Laboratories that own our benchtop centrifuge want to spin four 100 ml samples at once, with the sediment settling flat on the tube's floor. They need an exchangeable swing-out rotor that one person can fit, load from above, clean and remove. All four buckets are always fitted, but often only two opposite ones are filled.

The rotor takes our existing buckets. Each has a round body for a 57.5 mm bore and hangs by a flat collar. Below the collar, its inner floor lies at 84 mm, its outer floor at 86 mm and its loaded centre of mass at 46 mm. A slot centred 5 mm below the collar takes a 4 mm key that stands 1 mm into the bore.

The motor shaft has a 40-degree cone, 24 mm across at the mouth, and an M8 threaded end whose tip is 34.1 mm above that mouth. A magnetic sensor, 22 mm from the axis and 2.5 mm below the mouth, identifies the rotor by poles at 0, 60, 180 and 240 degrees.

The rotor is washed weekly in mild detergent, wiped with ethanol and steam sterilised. Users will grease it if grease is supplied. It need not contain aerosols.

This is a premium product: safety and life come before cost. We are a precision machine shop. The volume pays for no dies or moulds, and assembly is by hand.

| Target | Value |
|---|---|
| Yearly volume | 600 |
| Loaded bucket | up to 340 g |
| Top speed, set by the drive | 4,500 rpm |
| Field at the bucket's inner floor | at least 3,000 x g |
| Swept diameter, buckets fitted | at most 340 mm |
| Mass without buckets | at most 1.2 kg |
| Yield over nominal stress | at least 1.5 |
| Drive torque carried | 1 N m |
| Fastening torque, 6 mm hexagon key | at most 6 N m |
| Life | 7 years or 15,000 runs |
| Temperature | -20 to 50 °C; steam at 121 °C for 20 minutes |

## Design

## What 4,500 rpm does to 340 g

At 4,500 rpm, the field is 222 N per gram-metre. The bucket hangs from a pivoted ring, with its collar 15.5 mm above the pivots. Its centre of mass is then 30.5 mm below the pivots and its inner floor 68.5 mm below. Weight holds the bucket upright at rest, and spin takes it level with no stop or spring.

With pivots 76 mm from the axis, the load's centre runs at 106.5 mm. One place pulls (0.340 × 0.1065 + 0.083 × 0.076) × 222,070 = 9,440 N, including an 83 g ring. Each of its two pivots carries 4,720 N. Opposite places cancel at the centre.

There are two load cases: four full buckets, and two full ones opposite each other.

## Where the pivots go, and what joins them

| Choice | Option | Verdict |
|---|---|---|
| Pivot radius | 61 mm | 2,930 x g, too little; the web between neighbouring prongs would be about 10 mm shallower to clear the washers |
| | 90 mm | sweeps 332 mm, with little margin; pull rises 14% |
| | **76 mm** | 3,270 x g, with room in the bowl |
| Carrier | disc with closed windows | its rim blocks a bucket that swings level |
| | **cross with forked arms** | each bay is open outward |
| Yoke and hub | one piece | needs stock about 59 mm thick instead of 26, and another way to trap the nut |
| | **two pieces** | the yoke closes the nut's chamber |
| Pivot | stubs in one piece with the ring | cannot enter closed holes in the prongs |
| | pin with a flat shoulder | a 0.7 mm step leaves no room for a generous radius where bending is high |
| | **pin with a taper seat** | takes a 3 mm blend |

Each arm serves two bays. When all four buckets are full, the two pulls combine along the arm. When only two are full, the arm bends, and that case sets its 10 mm width. Even if the lighter neighbour pulled nothing, the arm would see 4,720 × 13/446 + 3,340/264 = 150 MPa near its inner end.

Mass settles the metal. Yoke, rings and hub hold about 337 cm³, which is 0.95 kg in aluminium and 2.6 kg in steel. Aluminium 7075-T6 yields at about 500 MPa.

## A pivot that leaves the bucket's bore clear

A through axle would cross the bucket, so each pivot is a short cantilever pin put in from inside the ring. Its 10.95 mm journal runs in an 11 mm bore. The journal ends 0.45 mm short of the bucket's bore, and 0.1 mm short with all the side play taken up. The general tolerance of ±0.1 mm on its length can use that up, so the length and the taper's depth need closer limits.

From the journal, the pin tapers at 14 degrees a side to a 9.52 mm shank, pressed into a 9.5 mm hole. At the end of the taper, ignoring any support from the seat, bending is 4,720 × 5.9/85 = 328 MPa. The nut's pull adds about 50 MPa. Hardened 17-4PH yields at about 1,000 MPa.

The press fit stops the pin turning while its M8 nut is tightened. At 121 °C the aluminium hole grows 0.012 mm more than the pin, about as much as the lightest fit, so the nut is needed to keep the taper seated.

The prong is 12.5 mm thick and 26 mm high. The load acts 9.2 mm from its middle, so the section through the pin hole sees 4,720/204 + 4,720 × 9.2/416 = 128 MPa.

A 0.3 mm steel shim lies between ring and prong, with 0.35 mm of end play a side. With two full and two empty buckets, a prong is estimated to move in by 0.18 mm. Bare rings would let it move further, so all four buckets must be fitted.

## Seating on the cone and letting go again

The hub's cone runs without a ledge into a 9 mm hole, which leads in the M8 end. A captive nut sits in a chamber above. The shaft lifts it 8 mm before the cones meet, and it can float 8.9 mm, so the rotor seats fully before anyone turns the key. It then takes 6.4 turns to tighten.

At 5 N m the nut pulls with about 5/(0.2 × 0.008) = 3,100 N. With friction of 0.12, the cone carries 0.12 × 3,100 × 8.25/sin 20° = 9 N m. It would lock only at friction above tan 20° = 0.36, so a clean cone needs no puller.

The nut clamps the hub alone. The four M3 screws between yoke and hub see 5,000/(4 × 11.5) = 109 N each when the user turns the key against a held arm, and a fifth of that from the drive torque. They are 30 mm long and take 4.2 mm of thread in the hub.

## Poles that cannot fall out

Four magnets sit in a ring under the hub, in pockets that open upward and are closed by the hub's foot. A 0.8 mm aluminium floor separates them from the outside. The poles stand in opposite pairs, so they add no imbalance. The ring's underside runs 2 mm above the sensor.

## Making 600 a year without dies

| Piece | Material | Process | What it asks of the shape |
|---|---|---|---|
| Yoke | 7075-T6, black anodised | milled from plate | one thickness, round inside corners, a straight way in for each pin-hole drill; pin holes and register masked from the coat |
| Ring, 4 | 7075-T6, black anodised | turned from tube | both pivot bores reamed in one pass; bores 0.03 mm large for the coat |
| Hub | 7075-T6, black anodised | turned from bar | cone and chamber open to opposite ends; spigot masked from the coat |
| Code ring | 6061-T6 | turned from tube | flat pocket floors |
| Pivot pin, 8 | 17-4PH | turned, hardened, ground | journal, taper and shank ground as one profile |
| Rotor nut | 17-4PH | turned, broached, hardened | chip room below the socket |

Bought parts are the M3 countersunk screws, M8 washers and thin nuts, shims, a small thrust washer, slotted spring pins as bucket keys, samarium-cobalt magnets that bear the steam, and a 10 ml tube of petroleum jelly for the pivots.

## Putting it together

1. Pot the magnets in the code ring and screw it under the hub.
2. Lay in the thrust washer and rotor nut, lower the yoke over them and fit its four screws.
3. Press a key pin into each ring.
4. Hold each ring in its bay, key toward the hub, and slide in the shims. Press the pins outward with a screw clamp, with grease on the journals and jointing compound on the shanks.
5. Add washers and nuts, tightened to 6 N m with thread lock.
6. Check balance, proof spin, check that the rings swing freely, and pack with the jelly.

## Check against the brief

| Target | Verdict |
|---|---|
| 600 a year | met: machining and bought parts, no dies; not costed |
| 340 g at 4,500 rpm | met on nominal stress; each rotor is proof spun |
| 3,000 x g | met: 3,270 x g at 144.5 mm |
| Swept 340 mm | met: 304 mm at most, over the bucket's floor edge in mid-swing |
| 1.2 kg | met: about 1.17 kg, of which yoke, rings and hub are 0.95 kg |
| Yield 1.5 times nominal stress | met by these workings in yoke and pin: 3.9 at the prong's hole, 3.3 in the arm, 2.6 in the pin; the ring is only estimated at 3.0 over its pivots, to be worked out, then tested in the proof spin |
| 1 N m of drive | met: about 9 N m by the working above |
| 6 N m on the key | met: 5 N m |
| 7 years or 15,000 runs | not shown: the peak is estimated at about a third of yield in the ring, but half at the pin holes; fatigue life to be worked out, then tested |
| -20 to 50 °C, steam at 121 °C | rotor materials chosen for it; repeated cycles to be tested; steam melts the jelly, so the pivots are greased afresh after it |
| Weekly detergent, ethanol | open: 7075-T6 can crack by stress corrosion, and the press fits keep the yoke's pin holes in tension; work that out and settle on T6 or the more resistant T73 before release |
| One person fits, loads and removes it | met: 1.17 kg, one key, no puller, buckets hung from above |
| Bucket and shaft fits | met by size: 57.5 mm bore, 4 mm key 1 mm proud and 5 mm below the collar; 40-degree cone 24 mm wide, M8 end 8 mm into the nut; the journals' length is still to be limited |
| Sensor reading | to be tested across 2.8 mm: the 2 mm gap and the 0.8 mm floor |

The weak spots are the wall of the pin hole and the ring around its pivot bores. With a 19 mm yoke and 24 mm rings, local peaks there would be roughly half to 60% of yield, more than the third I would like for fatigue. At 26 mm, the yoke's stress at the pin hole is 128 MPa instead of 224. At 31 mm, the ring's section over its pivots has ((31³ - 11³)/31) ÷ ((24³ - 11³)/24) = 1.76 times the modulus. Both estimates therefore fall to 0.57 of those values, or 29 to 34% of yield. For the pin hole that is too low: 128 MPa is 26% already, and a hole's edge sees roughly twice the nominal stress, so about half of yield, plus the press fit's tension. Before release, the prongs need more metal there or a fatigue calculation that shows 15,000 runs.

These are still estimates, and a crack there could throw a full bucket, so the rotor gets a limited life as well as its proof spin. A larger journal would thin the 10 mm of ring and the 7.5 mm of prong above and below it, and the bucket leaves no room for a longer one. Only 0.03 kg is left under the mass target for more metal. The pivots also need regular grease, and changing a ring means pressing out two pins.

design.py (build123d, millimetres) builds the pieces and their assembly, and ends with product, the parts list, where each made piece names the folder of its shop programs. Its other words: bodies: what moves as one, the first standing still; joins: how the copies of a body hold; joints: a tree, each at 0 in the pose drawn; holds_by: the pair that keeps a setting, or hand, or load; stops: copies that meet at the end of a range; order: each copy with the way it comes from, and how far; show: about six seconds of the product at work; comes_out: pulls right out; beside: lies by the product; hosted: borne by the machine named in part_of; part_of: the larger machine; carries: the load of its use; yearly: how many are made in a year; spec: the ratings, loads, sizes and flows of such a product; tolerances: datums, sizes and fits that matter, by piece.

FILE: design.py
"""Swing-out rotor, 4 x 100 ml, 4500 rpm: a forked yoke with four trunnion rings, on a hub with a captive nut."""
from math import cos, pi, radians, sin, sqrt, tan

from build123d import *


PLACES = (0, 90, 180, 270)
RPM, LOAD_G = 4500, 340  # top speed, and the greatest load of one place
LOAD_R = 106.5  # radius of a swung-out load's centre of mass
EDGE, FINE_EDGE = 0.5, 0.3  # chamfers
COAT = 0.03  # by which hard anodising closes a bore; all sizes are those before it

# Threads, ISO metric coarse
M3, M3_PITCH, M3_CORE, M3_CLEAR = 3, 0.5, 2.5, 3.4
M8, M8_PITCH, M8_CORE = 8, 1.25, 6.8

# Ring: bore and top face take the maker's own 100 ml bucket
RING_D, RING_BORE, RING_H = 67.5, 57.5 + COAT, 31
RING_G = 83  # with its key pin; the four of a rotor are matched within 0.1 g
JOURNAL_HOLE_D = 11 + COAT
KEY_D, KEY_L, KEY_WALL, KEY_SLOT = 4, 5, 0.8, 0.6  # slotted spring pin ISO 8752
KEY_Z = RING_H / 2 - 5  # above the pivots; the bucket's slot is 5 below its collar
KEY_PROUD = 1  # into the bore
SHIM_BORE, SHIM_D, SHIM_T = 11, 17, 0.3  # DIN 988, between ring and prong
END_PLAY = 0.35  # a side; two full and two empty buckets draw a prong in by 0.18 at top speed

# Yoke
YOKE_T, YOKE_EDGE = 26, 0.8
YOKE_R = 97  # over the prongs' tips
ARM_W = 10
BAY_W = RING_D + 2 * (SHIM_T + END_PLAY)  # between the two prongs of a place
BAY_ROOT = 19  # from the axis to the back of a bay
PRONG_W = 12.5
CROTCH = 78  # from the axis to the web between the prongs of an arm
ROOT_FILLET, NECK_FILLET, CROTCH_FILLET, TIP_FILLET = 14, 6, 8, 1
FORK_HOLE_D, FORK_HOLE_R = 10, 67.5  # right through
PIVOT_R = 76  # from the axis to the pivots
PIN_HOLE_D = 9.5
REGISTER_D, REGISTER_H = 17.5, 4.5  # takes the hub's spigot
NUT_HOLE_D = 13.5
HUB_SCREW_R = 11.5
HUB_SCREW_L = 30
HUB_SCREW_SINK = 0.2  # of the heads under the top face

# Pivot pin: a cantilever, pressed into its prong with jointing compound and drawn onto a taper seat by its nut
JOURNAL_D, JOURNAL_L = 10.95, 5.2
SHANK_D, SHANK_L = PIN_HOLE_D + 0.02, 11.5  # the press fit keeps it from turning with its nut
SEAT_ANGLE, SEAT_BLEND = 14, 3  # a side, from the journal down to the shank
SEAT_L = (JOURNAL_D - PIN_HOLE_D) / 2 / tan(radians(SEAT_ANGLE))
RELIEF_ANGLE, RELIEF_L = 8, 3.5  # a flatter cone takes the edge off between the prong's seat and hole, clear of the pin's blend
RELIEF_D = PIN_HOLE_D + 2 * RELIEF_L * tan(radians(RELIEF_ANGLE))
LEAD_D, LEAD_L = 9.1, 0.5  # the shank's lead-in
PIN_L, TIP_EDGE = 20, 0.9  # from the journal to the tip
WASHER_BORE, WASHER_D, WASHER_T = 8.4, 16, 1.6  # ISO 7089 M8
LOCK_NUT_AF, LOCK_NUT_T = 13, 4  # ISO 4035 M8, set to 6 N m with thread lock

# Hub, from the underside of its foot
FOOT_D, RIM_H, FOOT_H = 67, 4.5, 10
HUB_D, HUB_H, HUB_FILLET = 32, 30, 1.5
SPIGOT_D, SPIGOT_H = REGISTER_D - 0.01, 4
CHAMBER_D, CHAMBER_H = 15.5, 12  # from the spigot's top: the rotor nut's flange floats in it
CONE_D, CONE_ANGLE = 24, 40  # seat for the maker's own motor shaft, too steep to lock
STUD_HOLE_D = 9  # the cone runs into it, and so leads the shaft's M8 end in
CONE_L = (CONE_D - STUD_HOLE_D) / 2 / tan(radians(CONE_ANGLE / 2))
HUB_TAP_L, HUB_DRILL_L = 9, 11

# Code ring: its magnets tell the centrifuge which rotor is fitted
CODE_D, CODE_T = 67, 3
CODE_BORE = 30  # H7
BOSS_D, BOSS_H = CODE_BORE - 0.04, 2.5  # register under the hub's foot
CODE_SCREW_R = 28
CODE_SCREW_L, CODE_SCREW_SINK = 8, 0.5  # put in from below
CODE_SCREW_ANGLES = (15, 135, 255)
MAGNET_D, MAGNET_T, MAGNET_R = 4, 2, 22
MAGNET_ANGLES = (45, 105, 225, 285)  # in opposite pairs, for balance
POCKET_D, POCKET_H = 4.2, 2.2  # the magnets are potted flush in heat-cured epoxy

# Rotor nut: its M8 thread takes the motor shaft's end, its socket an ISO 2936 key of 6 mm
NUT_D, NUT_L, NUT_EDGE, SINK_ANGLE = 13, 39.5, 0.7, 120
FLANGE_D, FLANGE_T = 15, 2
THRUST_D = 15  # small washer ISO 7092 M8, under the flange
SOCKET_AF, SOCKET_MOUTH = 6.05, 9.5
SOCKET_L, SOCKET_PILOT, PILOT_L = 7, 6, 8.5  # a web parts the socket from the thread
DRILL_ANGLE = 118
STUD_IN = 8  # of the shaft's end in the tight nut
NUT_TAP_L, NUT_DRILL_L, THREAD_MOUTH = 14, 17, 9
NUT_FLOAT = CHAMBER_H + REGISTER_H - SPIGOT_H - WASHER_T - FLANGE_T  # over STUD_IN, so that the cones seat before the nut is turned

# Countersunk screws ISO 7046 M3
HEAD_D, HEAD_RIM = 5.5, 0.4
HUB_SINK_R, CODE_SINK_R = (HEAD_D / 2 + HEAD_RIM + sink for sink in (HUB_SCREW_SINK, CODE_SCREW_SINK))

# Tube of jelly, from its shoulder; tube and filling are one solid
TUBE_D, TUBE_ROUND, TUBE_L, SEAM_W, SEAM_L, SEAM_T = 16, 38, 70, 24, 3.5, 1
SHOULDER_L, NECK_D = 3, 7
NECK_L, NECK_PITCH = 8, 1.25
CAP_D, CAP_TIP_D, CAP_L = 9.5, 7, 15
TUBE_AT, TUBE_ANGLE = (68, -116, TUBE_D / 2), 43

YOKE_Z = CODE_T + HUB_H
PIVOT_Z = YOKE_Z + YOKE_T / 2
NUT_Z = YOKE_Z + SPIGOT_H - CHAMBER_H + WASHER_T
PRONG_OUT = BAY_W / 2 + PRONG_W
UP = (Align.CENTER, Align.CENTER, Align.MIN)
DOWN = (Align.CENTER, Align.CENTER, Align.MAX)


def polar(r, angle):
    return r * cos(radians(angle)), r * sin(radians(angle))


FORK_HOLES = [polar(FORK_HOLE_R, a + 45) for a in PLACES]
HUB_SCREWS = [polar(HUB_SCREW_R, a + 45) for a in PLACES]
CODE_SCREWS = [polar(CODE_SCREW_R, a) for a in CODE_SCREW_ANGLES]
MAGNETS = [polar(MAGNET_R, a) for a in MAGNET_ANGLES]


def yoke_outline():
    flank = ARM_W / sqrt(2)
    web = CROTCH * sqrt(2) - PRONG_OUT
    with BuildSketch() as bay:
        half = [(BAY_ROOT, BAY_ROOT - flank), (BAY_W / 2 + flank, BAY_W / 2), (YOKE_R, BAY_W / 2)]
        Polygon(*[(x, -y) for x, y in half], *half[::-1], align=None)
        fillet(bay.vertices().group_by(Axis.X)[1], NECK_FILLET)
        fillet(bay.vertices().group_by(Axis.X)[0], ROOT_FILLET)
    with BuildSketch() as fork:
        Polygon((PRONG_OUT, web), (web, PRONG_OUT), (YOKE_R, PRONG_OUT), (PRONG_OUT, YOKE_R), align=None)
        fillet(fork.vertices().sort_by_distance((0, 0, 0))[:2], CROTCH_FILLET)
    with BuildSketch() as outline:
        Circle(YOKE_R)
        with PolarLocations(0, len(PLACES)):
            add([bay.sketch, fork.sketch], mode=Mode.SUBTRACT)
        fillet([v for v in outline.vertices() if Vector(v).length > YOKE_R - 0.01], TIP_FILLET)
    return outline.sketch


def make_yoke():
    with BuildPart() as yoke:
        extrude(yoke_outline(), amount=YOKE_T)
        rims = yoke.edges().group_by(Axis.Z)
        chamfer(rims[0] + rims[-1], YOKE_EDGE)
        with Locations(*FORK_HOLES):
            Hole(FORK_HOLE_D / 2)
        Hole(NUT_HOLE_D / 2)
        Cylinder(REGISTER_D / 2, REGISTER_H, align=UP, mode=Mode.SUBTRACT)
        bottom, top = (yoke.faces().sort_by(Axis.Z)[i] for i in (0, -1))
        register, *forks = bottom.inner_wires().edges().sort_by(SortBy.RADIUS, reverse=True)
        chamfer([*forks, *top.inner_wires().edges()], EDGE)
        chamfer(register, FINE_EDGE)
        with Locations(*[(x, y, YOKE_T) for x, y in HUB_SCREWS]):
            CounterSinkHole(M3_CLEAR / 2, HUB_SINK_R, counter_sink_angle=90)
        pivots = [Rot(Z=a) * Pos(PIVOT_R, 0, YOKE_T / 2) * Rot(X=side) for a in PLACES for side in (-90, 90)]
        with Locations(*[pivot * Pos(0, 0, PRONG_OUT) for pivot in pivots]):
            CounterSinkHole(PIN_HOLE_D / 2, PIN_HOLE_D / 2 + FINE_EDGE, PRONG_W, counter_sink_angle=90)
        with Locations(*[pivot * Pos(0, 0, BAY_W / 2) for pivot in pivots]):
            Cone(JOURNAL_D / 2, PIN_HOLE_D / 2, SEAT_L, align=UP, mode=Mode.SUBTRACT)
            Cone(RELIEF_D / 2, PIN_HOLE_D / 2, RELIEF_L, align=UP, mode=Mode.SUBTRACT)
    return yoke.part


def make_ring():
    """The pivots lie along y; the hub is toward -x."""
    with BuildPart() as ring:
        Cylinder(RING_D / 2, RING_H)
        Hole(RING_BORE / 2)
        chamfer(ring.edges().filter_by(GeomType.CIRCLE), EDGE)
        with Locations(Rot(X=90)):
            Hole(JOURNAL_HOLE_D / 2)
        with BuildSketch(Plane.YZ), Locations((0, KEY_Z)):
            Circle(KEY_D / 2)
        extrude(amount=-RING_D, mode=Mode.SUBTRACT)
    return ring.part


def make_pivot_pin():
    """The journal ends on z = 0, the thread points up."""
    with BuildPart() as pin:
        with BuildSketch(Plane.XZ) as section:
            root = (SHANK_D / 2, (JOURNAL_D - SHANK_D) / 2 / tan(radians(SEAT_ANGLE)))
            Polygon((0, -JOURNAL_L), (JOURNAL_D / 2, -JOURNAL_L), (JOURNAL_D / 2, 0), root, (SHANK_D / 2, SHANK_L - LEAD_L),
                    (LEAD_D / 2, SHANK_L), (M8 / 2, SHANK_L), (M8 / 2, PIN_L), (0, PIN_L), align=None)
            corner = lambda r, z: section.vertices().sort_by_distance((r, z, 0))[0]
            fillet(corner(*root), SEAT_BLEND)
            chamfer(corner(JOURNAL_D / 2, -JOURNAL_L), FINE_EDGE)
            chamfer(corner(M8 / 2, PIN_L), TIP_EDGE)
        revolve(axis=Axis.Z)
    return pin.part


def make_hub():
    top = HUB_H + SPIGOT_H
    with BuildPart() as hub:
        with BuildSketch(Plane.XZ) as section:
            Polygon((CONE_D / 2, -BOSS_H), (BOSS_D / 2, -BOSS_H), (BOSS_D / 2, 0), (FOOT_D / 2, 0), (FOOT_D / 2, RIM_H),
                    (HUB_D / 2, FOOT_H), (HUB_D / 2, HUB_H), (SPIGOT_D / 2, HUB_H), (SPIGOT_D / 2, top), (CHAMBER_D / 2, top),
                    (CHAMBER_D / 2, top - CHAMBER_H), (STUD_HOLE_D / 2, top - CHAMBER_H), (STUD_HOLE_D / 2, CONE_L - BOSS_H), align=None)
            corner = lambda r, z: section.vertices().sort_by_distance((r, z, 0))[0]
            fillet(corner(HUB_D / 2, FOOT_H), HUB_FILLET)
            for r, z in ((CONE_D / 2, -BOSS_H), (BOSS_D / 2, -BOSS_H), (FOOT_D / 2, 0), (FOOT_D / 2, RIM_H), (HUB_D / 2, HUB_H)):
                chamfer(corner(r, z), EDGE)
            chamfer(corner(SPIGOT_D / 2, top), FINE_EDGE)
        revolve(axis=Axis.Z)
        with Locations(*[(x, y, HUB_H) for x, y in HUB_SCREWS]):
            Cylinder(M3 / 2, HUB_TAP_L, align=DOWN, mode=Mode.SUBTRACT)
            Cylinder(M3_CORE / 2, HUB_DRILL_L, align=DOWN, mode=Mode.SUBTRACT)
        with Locations(*CODE_SCREWS):
            Hole(M3 / 2)
    return hub.part


def make_code_ring():
    with BuildPart() as ring:
        Cylinder(CODE_D / 2, CODE_T, align=UP)
        Hole(CODE_BORE / 2)
        chamfer(ring.edges().filter_by(GeomType.CIRCLE), EDGE)
        with Locations(*[(x, y, CODE_T) for x, y in MAGNETS]):
            Cylinder(POCKET_D / 2, POCKET_H, align=DOWN, mode=Mode.SUBTRACT)
        with Locations(*[Pos(x, y) * Rot(X=180) for x, y in CODE_SCREWS]):
            CounterSinkHole(M3_CLEAR / 2, CODE_SINK_R, counter_sink_angle=90)
    return ring.part


def make_rotor_nut():
    with BuildPart() as nut:
        Cylinder(FLANGE_D / 2, FLANGE_T, align=UP)
        chamfer(nut.edges().filter_by(GeomType.CIRCLE), FINE_EDGE)
        Cylinder(NUT_D / 2, NUT_L, align=UP)
        chamfer(nut.edges().sort_by(Axis.Z)[-1], NUT_EDGE)
        with Locations((0, 0, NUT_L)):
            CounterSinkHole(SOCKET_PILOT / 2, SOCKET_MOUTH / 2, PILOT_L, counter_sink_angle=SINK_ANGLE)
        with Locations((0, 0, NUT_L - PILOT_L)):
            Cone(0, SOCKET_PILOT / 2, SOCKET_PILOT / 2 / tan(radians(DRILL_ANGLE / 2)), align=DOWN, mode=Mode.SUBTRACT)
        with BuildSketch(Plane.XY.offset(NUT_L)):
            RegularPolygon(SOCKET_AF / 2, 6, major_radius=False)
        extrude(amount=-SOCKET_L, mode=Mode.SUBTRACT)
        Cylinder(M8_CORE / 2, NUT_DRILL_L, align=UP, mode=Mode.SUBTRACT)
        with Locations((0, 0, NUT_DRILL_L)):
            Cone(M8_CORE / 2, 0, M8_CORE / 2 / tan(radians(DRILL_ANGLE / 2)), align=UP, mode=Mode.SUBTRACT)
        with Locations(Rot(X=180)):
            CounterSinkHole(M8 / 2, THREAD_MOUTH / 2, NUT_TAP_L, counter_sink_angle=SINK_ANGLE)
    return nut.part


def make_washer(bore=WASHER_BORE, d=WASHER_D, t=WASHER_T):
    with BuildPart() as washer:
        Cylinder(d / 2, t, align=UP)
        Hole(bore / 2)
    return washer.part


def make_lock_nut():
    with BuildPart() as nut:
        with BuildSketch():
            RegularPolygon(LOCK_NUT_AF / 2, 6, major_radius=False)
        extrude(amount=LOCK_NUT_T)
        with BuildSketch(Plane.XZ):
            r, rise = LOCK_NUT_AF / 2, 2 * tan(radians(30))
            Polygon((M8 / 2, 0), (r, 0), (r + 2, rise), (r + 2, LOCK_NUT_T - rise), (r, LOCK_NUT_T), (M8 / 2, LOCK_NUT_T), align=None)
        revolve(axis=Axis.Z, mode=Mode.INTERSECT)
    return nut.part


def make_screw(length):
    """The head's top lies on z = 0."""
    with BuildPart() as screw:
        with BuildSketch(Plane.XZ):
            neck = HEAD_RIM + (HEAD_D - M3) / 2
            Polygon((0, 0), (0, -length), (M3 / 2 - 0.3, -length), (M3 / 2, 0.3 - length), (M3 / 2, -neck),
                    (HEAD_D / 2, -HEAD_RIM), (HEAD_D / 2, 0), align=None)
        revolve(axis=Axis.Z)
        for plane in (Plane.XZ, Plane.YZ):  # cross recess H1
            with BuildSketch(plane):
                Polygon((-1.6, 0), (-0.5, -1.8), (0.5, -1.8), (1.6, 0), align=None)
            extrude(amount=0.35, both=True, mode=Mode.SUBTRACT)
    return screw.part


def make_key_pin():
    with BuildPart() as pin:
        Cylinder(KEY_D / 2, KEY_L, align=DOWN)
        chamfer(pin.edges().filter_by(GeomType.CIRCLE), FINE_EDGE)
        Hole(KEY_D / 2 - KEY_WALL)
        with Locations((KEY_D / 2, 0)):
            Box(KEY_D, KEY_SLOT, KEY_L, align=DOWN, mode=Mode.SUBTRACT)
    return pin.part


def make_magnet():
    with BuildPart() as magnet:
        Cylinder(MAGNET_D / 2, MAGNET_T, align=UP)
        chamfer(magnet.edges().filter_by(GeomType.CIRCLE), 0.15)
    return magnet.part


def make_jelly_tube():
    """Along z from its shoulder; the neck points down."""
    with BuildPart() as tube:
        Cylinder(TUBE_D / 2, TUBE_ROUND, align=UP)
        flat = TUBE_L - SEAM_L - TUBE_ROUND
        for share, wide, thick in ((0, TUBE_D, TUBE_D), (0.35, TUBE_D + 0.5, 13), (0.7, TUBE_D + 3, 7.5), (1, SEAM_W, SEAM_T)):
            with BuildSketch(Plane.XY.offset(TUBE_ROUND + share * flat)):
                Ellipse(wide / 2, thick / 2)
        loft()
        with Locations((0, 0, TUBE_L)):
            Box(SEAM_W + 0.5, SEAM_T + 0.2, SEAM_L, align=DOWN)
        Cone(NECK_D / 2, TUBE_D / 2, SHOULDER_L, align=DOWN)
        Cylinder(NECK_D / 2, SHOULDER_L + NECK_L, align=DOWN)
    return tube.part


def make_jelly_cap():
    """The neck's end seats on z = 0."""
    with BuildPart() as cap:
        with Locations((0, 0, NECK_L - 1)):
            Cone(CAP_TIP_D / 2, CAP_D / 2, CAP_L, align=DOWN)
        fillet(cap.edges().sort_by(Axis.Z)[0], 0.8)
        Cylinder(NECK_D / 2, NECK_L, align=UP, mode=Mode.SUBTRACT)
    return cap.part


if __name__ == "__main__":
    ring, pin, washer, lock_nut, key, magnet = make_ring(), make_pivot_pin(), make_washer(), make_lock_nut(), make_key_pin(), make_magnet()
    hub_screw, code_screw, shim = make_screw(HUB_SCREW_L), make_screw(CODE_SCREW_L), make_washer(SHIM_BORE, SHIM_D, SHIM_T)
    places = [Rot(Z=a) * Pos(PIVOT_R, 0, PIVOT_Z) for a in PLACES]
    pivots = [place * Rot(X=side) for place in places for side in (-90, 90)]
    tube = Pos(TUBE_AT) * Rot(Z=TUBE_ANGLE + 90) * Rot(X=90)
    assembly = Compound(children=[
        Pos(0, 0, YOKE_Z) * make_yoke(),  # Yoke-1
        Pos(0, 0, CODE_T) * make_hub(),  # Hub-1
        Pos(0, 0, 0) * make_code_ring(),  # Code ring-1
        Pos(0, 0, NUT_Z) * make_rotor_nut(),  # Rotor nut-1
        Pos(0, 0, NUT_Z - WASHER_T) * make_washer(d=THRUST_D),  # Thrust washer-1
        *[place * ring for place in places],  # Ring
        *[place * Pos(KEY_PROUD - RING_BORE / 2, 0, KEY_Z) * Rot(Y=90) * key for place in places],  # Key pin
        *[pivot * Pos(0, 0, BAY_W / 2 - SHIM_T) * shim for pivot in pivots],  # Shim
        *[pivot * Pos(0, 0, BAY_W / 2) * pin for pivot in pivots],  # Pivot pin
        *[pivot * Pos(0, 0, PRONG_OUT) * washer for pivot in pivots],  # Washer
        *[pivot * Pos(0, 0, PRONG_OUT + WASHER_T) * lock_nut for pivot in pivots],  # Lock nut
        *[Pos(x, y, YOKE_Z + YOKE_T - HUB_SCREW_SINK) * hub_screw for x, y in HUB_SCREWS],  # Hub screw
        *[Pos(x, y, CODE_SCREW_SINK) * Rot(X=180) * code_screw for x, y in CODE_SCREWS],  # Code ring screw
        *[Pos(x, y, CODE_T - POCKET_H) * magnet for x, y in MAGNETS],  # Magnet
        tube * make_jelly_tube(),  # Jelly tube-1
        tube * Pos(0, 0, -SHOULDER_L - NECK_L) * make_jelly_cap(),  # Jelly cap-1
    ])


def copies(name, count):
    return [f"{name}-{i + 1}" for i in range(count)]


def on_prongs(out, side):
    """The same point on each of the yoke's prongs, at the pivots' height."""
    return [list(Vector(out, way * side, YOKE_T / 2).rotate(Axis.Z, a)) for a in PLACES for way in (1, -1)]


def screw(length):
    return {"bought": f"countersunk screw ISO 7046 M3x{length}, cross recess, A2, with thread lock", "material": "stainless steel 304", "finish": "stainless steel",
            "threads": [{"male": True, "d": M3, "pitch": M3_PITCH, "from": [0, 0, -2], "to": [0, 0, -length]}]}


OUT = [[*polar(1, a), 0] for a in PLACES]
ALONG = [[*polar(1, a + 90), 0] for a in PLACES]
NUT_TURN, STUD_TURN = (round(360 * lift / M8_PITCH) for lift in (NUT_FLOAT, STUD_IN))
CAP_TURN = round(360 * (NECK_L - 1) / NECK_PITCH)
PULL = round((LOAD_G * LOAD_R + RING_G * PIVOT_R) / 1e6 * (RPM * pi / 30) ** 2)  # newtons of one full place and its ring at top speed
NUT_GRIP = [NUT_D / 2, 0, NUT_Z + NUT_L - 3]
RING_GRIP = list(Vector(PIVOT_R, 0, PIVOT_Z) + Vector(*polar((RING_D + RING_BORE) / 4, 45), RING_H / 2))
PRONG_GRIP = [PIVOT_R + WASHER_D / 2, -(BAY_W + PRONG_W) / 2, YOKE_Z + YOKE_T]
CAP_GRIP = list(Vector(TUBE_AT) + Vector(-SHOULDER_L - 1 - CAP_L / 2, (CAP_D + CAP_TIP_D) / 4, 0).rotate(Axis.Z, TUBE_ANGLE))
ARM_GRIP = [*polar(CROTCH / 2, -45), YOKE_Z + YOKE_T / 2]
BLACK = {"material": "aluminium 7075-T6", "finish": "black anodised"}
JELLY = {"bought": "tube of technical petroleum jelly, 10 ml, with cap", "material": "PP", "finish": "white plastic"}
ring_steps = []
for i, (out, along) in enumerate(zip(OUT, ALONG)):
    ring_steps += [{"group": f"ring {i + 1}", "steps": [{"put": [f"Ring-{i + 1}"]}, {"put": [f"Key pin-{i + 1}"], "from": [-v for v in out], "travel": 10}]},
                   {"put": [f"@ring {i + 1}"], "from": [0, 0, 1], "travel": 30}]
    for n, way in ((2 * i + 1, along), (2 * i + 2, [-v for v in along])):
        ring_steps += [{"put": [f"Shim-{n}"], "from": [0, 0, 1], "travel": 25},
                       {"put": [f"Pivot pin-{n}"], "path": [[-28 * v for v in way], [0, 0, 25]]},
                       {"put": [f"Washer-{n}"], "from": way, "travel": 10},
                       {"put": [f"Lock nut-{n}"], "from": way, "travel": 10}]

product = {
    "name": "Swing-out centrifuge rotor, 4 x 100 ml",
    "yearly": 600,
    "part_of": "benchtop laboratory centrifuge",
    "pieces": {
        "Yoke": {"folder": "yoke", **BLACK},
        "Ring": {"folder": "ring", **BLACK},
        "Hub": {"folder": "hub", **BLACK},
        "Code ring": {"folder": "code_ring", "material": "aluminium 6061-T6", "finish": "aluminium"},
        "Pivot pin": {"folder": "pivot_pin", "material": "stainless steel 17-4PH", "finish": "stainless steel"},
        "Rotor nut": {"folder": "rotor_nut", "material": "stainless steel 17-4PH", "finish": "stainless steel"},
        "Washer": {"bought": "ISO7089 M8", "material": "stainless steel 304", "finish": "stainless steel"},
        "Thrust washer": {"bought": "small washer ISO 7092 M8, A2", "material": "stainless steel 304", "finish": "stainless steel", "grams": 1.5},
        "Shim": {"bought": "shim ring 11 x 17 x 0.3, stainless, DIN 988", "material": "stainless spring steel 301", "finish": "stainless steel", "grams": 0.3},
        "Lock nut": {"bought": "ISO4035 M8", "material": "stainless steel 304", "finish": "stainless steel"},
        "Hub screw": screw(HUB_SCREW_L),
        "Code ring screw": screw(CODE_SCREW_L),
        "Key pin": {"bought": "slotted spring pin ISO 8752 4 x 5, stainless", "material": "stainless spring steel 301", "finish": "stainless steel", "grams": 0.3},
        "Magnet": {"bought": "samarium-cobalt disc magnet 4 x 2, 250 C", "material": "magnet SmCo", "finish": "nickel", "grams": 0.2},
        "Jelly tube": {**JELLY, "grams": 11, "threads": [{"male": True, "d": NECK_D, "pitch": NECK_PITCH, "from": [0, 0, -SHOULDER_L], "to": [0, 0, -SHOULDER_L - NECK_L]}]},
        "Jelly cap": {**JELLY, "grams": 0.5, "threads": [{"male": False, "d": NECK_D, "pitch": NECK_PITCH, "from": [0, 0, 0], "to": [0, 0, NECK_L - 1]}]},
    },
    "bodies": {
        "bench": ["Jelly tube-1"],
        "cap": ["Jelly cap-1"],
        "rotor": ["Yoke-1", "Hub-1", "Code ring-1", "Thrust washer-1", *copies("Pivot pin", 8), *copies("Washer", 8), *copies("Lock nut", 8),
                  *copies("Shim", 8), *copies("Hub screw", 4), *copies("Code ring screw", 3), *copies("Magnet", 4)],
        "nut": ["Rotor nut-1"],
        **{f"ring {n}": [f"Ring-{n}", f"Key pin-{n}"] for n in (1, 2, 3, 4)},
    },
    "beside": ["Jelly tube-1", "Jelly cap-1"],
    "joins": [*[[f"Key pin-{n}", f"Ring-{n}", "press"] for n in (1, 2, 3, 4)],
              *[[pin, "Yoke-1", "press"] for pin in copies("Pivot pin", 8)],
              *[[magnet, "Code ring-1", "glue"] for magnet in copies("Magnet", 4)]],
    "joints": [
        {"name": "spin", "type": "hinge", "on": "bench", "moves": "rotor", "at": [0, 0, CODE_T - BOSS_H + CONE_L], "axis": [0, 0, 1], "hosted": True},
        # The nut runs on the motor shaft's thread; over the end of its range it is off the thread and only floats
        {"name": "nut", "type": "screw", "on": "rotor", "moves": "nut", "at": [0, 0, NUT_Z], "axis": [0, 0, 1], "pitch": M8_PITCH,
         "range": [0, NUT_TURN], "hosted": True},
        {"name": "cap", "type": "screw", "on": "bench", "moves": "cap", "at": list(TUBE_AT), "axis": [*polar(-1, TUBE_ANGLE), 0], "pitch": NECK_PITCH,
         "range": [0, CAP_TURN], "comes_out": True},
        # No stop: an empty ring turns right round; a bucket takes it from 0 at rest to 90 at speed
        *[{"name": f"swing {i + 1}", "type": "hinge", "on": "rotor", "moves": f"ring {i + 1}", "at": [*polar(PIVOT_R, a), PIVOT_Z],
           "axis": [-v for v in ALONG[i]], "holds_by": "load"} for i, a in enumerate(PLACES)],
    ],
    "stops": [{"joint": "cap", "at": 0, "between": ["Jelly cap-1", "Jelly tube-1"]},
              {"joint": "nut", "at": 0, "between": ["Rotor nut-1", "Thrust washer-1"]},
              {"joint": "nut", "at": NUT_TURN, "between": ["Rotor nut-1", "Yoke-1"]}],
    "order": [
        {"put": ["Code ring-1"]},
        {"put": copies("Magnet", 4), "from": [0, 0, 1], "travel": 5},
        {"put": ["Hub-1"], "from": [0, 0, 1], "travel": 10},
        {"put": copies("Code ring screw", 3), "from": [0, 0, -1], "travel": 12},
        {"put": ["Thrust washer-1"], "from": [0, 0, 1], "travel": 15},
        {"put": ["Rotor nut-1"], "from": [0, 0, 1], "travel": 15},
        {"put": ["Yoke-1"], "from": [0, 0, 1], "travel": 40},
        {"put": copies("Hub screw", 4), "from": [0, 0, 1], "travel": 35},
        *ring_steps,
        {"put": ["Jelly tube-1", "Jelly cap-1"], "from": [0, 0, 1], "travel": 60},
    ],
    "carries": [{"on": [f"Ring-{n}"], "newtons": LOAD_G * 0.00981} for n in (1, 2, 3, 4)],
    "spec": {
        # The field is that at a bucket's floor, 144.5 from the axis. Heat and cleaning hold for the rotor, not for the jelly
        "rpm": RPM, "rcf": 3270, "range_c": [-20, 121], "celsius": [-20, 121], "meets": ["water", "ethanol", "autoclave"],
        "mates": [["Rotor nut-1", "M8"]],
        "loads": [{"on": f"Ring-{i + 1}", "newtons": PULL, "way": out} for i, out in enumerate(OUT)],
        "acts": [
            {"act": "lift", "mate": "motor shaft", "grip": "Yoke-1", "at": ARM_GRIP, "by": ["weight"], "curve": [[0, 11.5], [50, 11.5]], "source": "worked"},
            {"act": "rotor fix", "joint": "nut", "from": STUD_TURN, "to": 0, "grip": "Rotor nut-1", "at": NUT_GRIP, "hold": "Yoke-1",
             "by": [["Rotor nut-1", "Thrust washer-1"], "the motor shaft's thread and cone"],
             "curve": [[STUD_TURN, 20], [60, 30], [30, 1500], [0, 5000]], "source": "worked"},
            {"act": "bucket hang", "mate": "bucket", "hold": "Ring-1", "by": ["the bucket's weight"], "curve": [[0, 3.3], [70, 3.3]], "source": "worked"},
            {"act": "check the swing", "joint": "swing 1", "from": 0, "to": 90, "grip": "Ring-1", "at": RING_GRIP, "hold": "Yoke-1",
             "by": [["Ring-1", "Pivot pin-1"], ["Ring-1", "Pivot pin-2"], "grease"], "curve": [[0, 1.5], [5, 1], [90, 1]], "source": "worked"},
            {"act": "turn to the next place", "joint": "spin", "from": 0, "to": 90, "grip": "Yoke-1", "at": PRONG_GRIP,
             "by": ["the motor's bearings"], "curve": [[0, 15], [5, 10], [90, 10]], "source": "worked"},
            {"act": "rotor release", "joint": "nut", "from": 0, "to": STUD_TURN, "grip": "Rotor nut-1", "at": NUT_GRIP, "hold": "Yoke-1",
             "by": [["Rotor nut-1", "Thrust washer-1"], "the motor shaft's thread and cone"],
             "curve": [[0, 4000], [30, 1200], [60, 30], [STUD_TURN, 20]], "source": "worked"},
            {"act": "uncap the jelly", "joint": "cap", "from": 0, "to": CAP_TURN, "grip": "Jelly cap-1", "at": CAP_GRIP, "hold": "Jelly tube-1",
             "by": [["Jelly cap-1", "Jelly tube-1"]], "curve": [[0, 80], [30, 5], [CAP_TURN, 3]], "source": "worked"},
        ],
    },
    "tolerances": {
        "Yoke": {"general": "ISO 2768-mK", "datums": [[0, (REGISTER_D + HUB_D) / 4, 0], [REGISTER_D / 2, 0, REGISTER_H / 2]],
                 "features": [{"at": [REGISTER_D / 2, 0, REGISTER_H / 2], "size": "H7"},
                              *[{"at": at, "size": "H6", "position": 0.05, "ra": 0.8} for at in on_prongs(PIVOT_R, PRONG_OUT - PRONG_W / 2)],
                              *[{"at": at, "place": 0.03} for at in on_prongs(PIVOT_R - SHIM_D / 2, BAY_W / 2)]]},
        "Ring": {"general": "ISO 2768-mK", "datums": [[(RING_D + RING_BORE) / 4, 0, RING_H / 2], [RING_BORE / 2, 0, 0]],
                 "features": [{"at": [RING_BORE / 2, 0, 0], "size": "H8"},
                              {"at": [RING_D / 2, 0, 0], "size": "h8", "position": 0.03},
                              {"at": [0, (RING_D + RING_BORE) / 4, 0], "size": "H7", "position": 0.05, "ra": 0.8}]},
        "Pivot pin": {"general": "ISO 2768-mK", "datums": [[0, 0, -JOURNAL_L], [SHANK_D / 2, 0, SHANK_L / 2]],
                      "features": [{"at": [SHANK_D / 2, 0, SHANK_L / 2], "size": [0, 0.006], "ra": 0.4},
                                   {"at": [JOURNAL_D / 2, 0, -JOURNAL_L / 2], "size": "h6", "position": 0.01, "ra": 0.4}]},
        # The cone, cut in one chucking with the foot's register, is tried on a taper gauge: angle within 3 minutes, depth within 0.1, run-out 0.03, Ra 0.8
        "Hub": {"general": "ISO 2768-mK", "datums": [[0, (REGISTER_D + HUB_D) / 4, HUB_H], [SPIGOT_D / 2, 0, HUB_H + SPIGOT_H / 2]],
                "features": [{"at": [SPIGOT_D / 2, 0, HUB_H + SPIGOT_H / 2], "size": "h6"},
                             {"at": [HUB_D / 2, 0, (FOOT_H + HUB_H) / 2], "size": "h8", "position": 0.02},
                             {"at": [BOSS_D / 2, 0, -BOSS_H / 2], "size": "h7", "position": 0.03}]},
        "Code ring": {"general": "ISO 2768-mK", "datums": [[MAGNET_R, 0, CODE_T], [CODE_BORE / 2, 0, CODE_T / 2]],
                      "features": [{"at": [CODE_BORE / 2, 0, CODE_T / 2], "size": "H7"}]},
    },
    "show": [
        {"move": {"spin": 180, **{f"swing {n}": 90 for n in (1, 2, 3, 4)}}, "seconds": 2},
        {"move": {"spin": 900}, "seconds": 2, "steady": True},
        {"move": {"spin": 1080, **{f"swing {n}": 0 for n in (1, 2, 3, 4)}}, "seconds": 2},
    ],
}
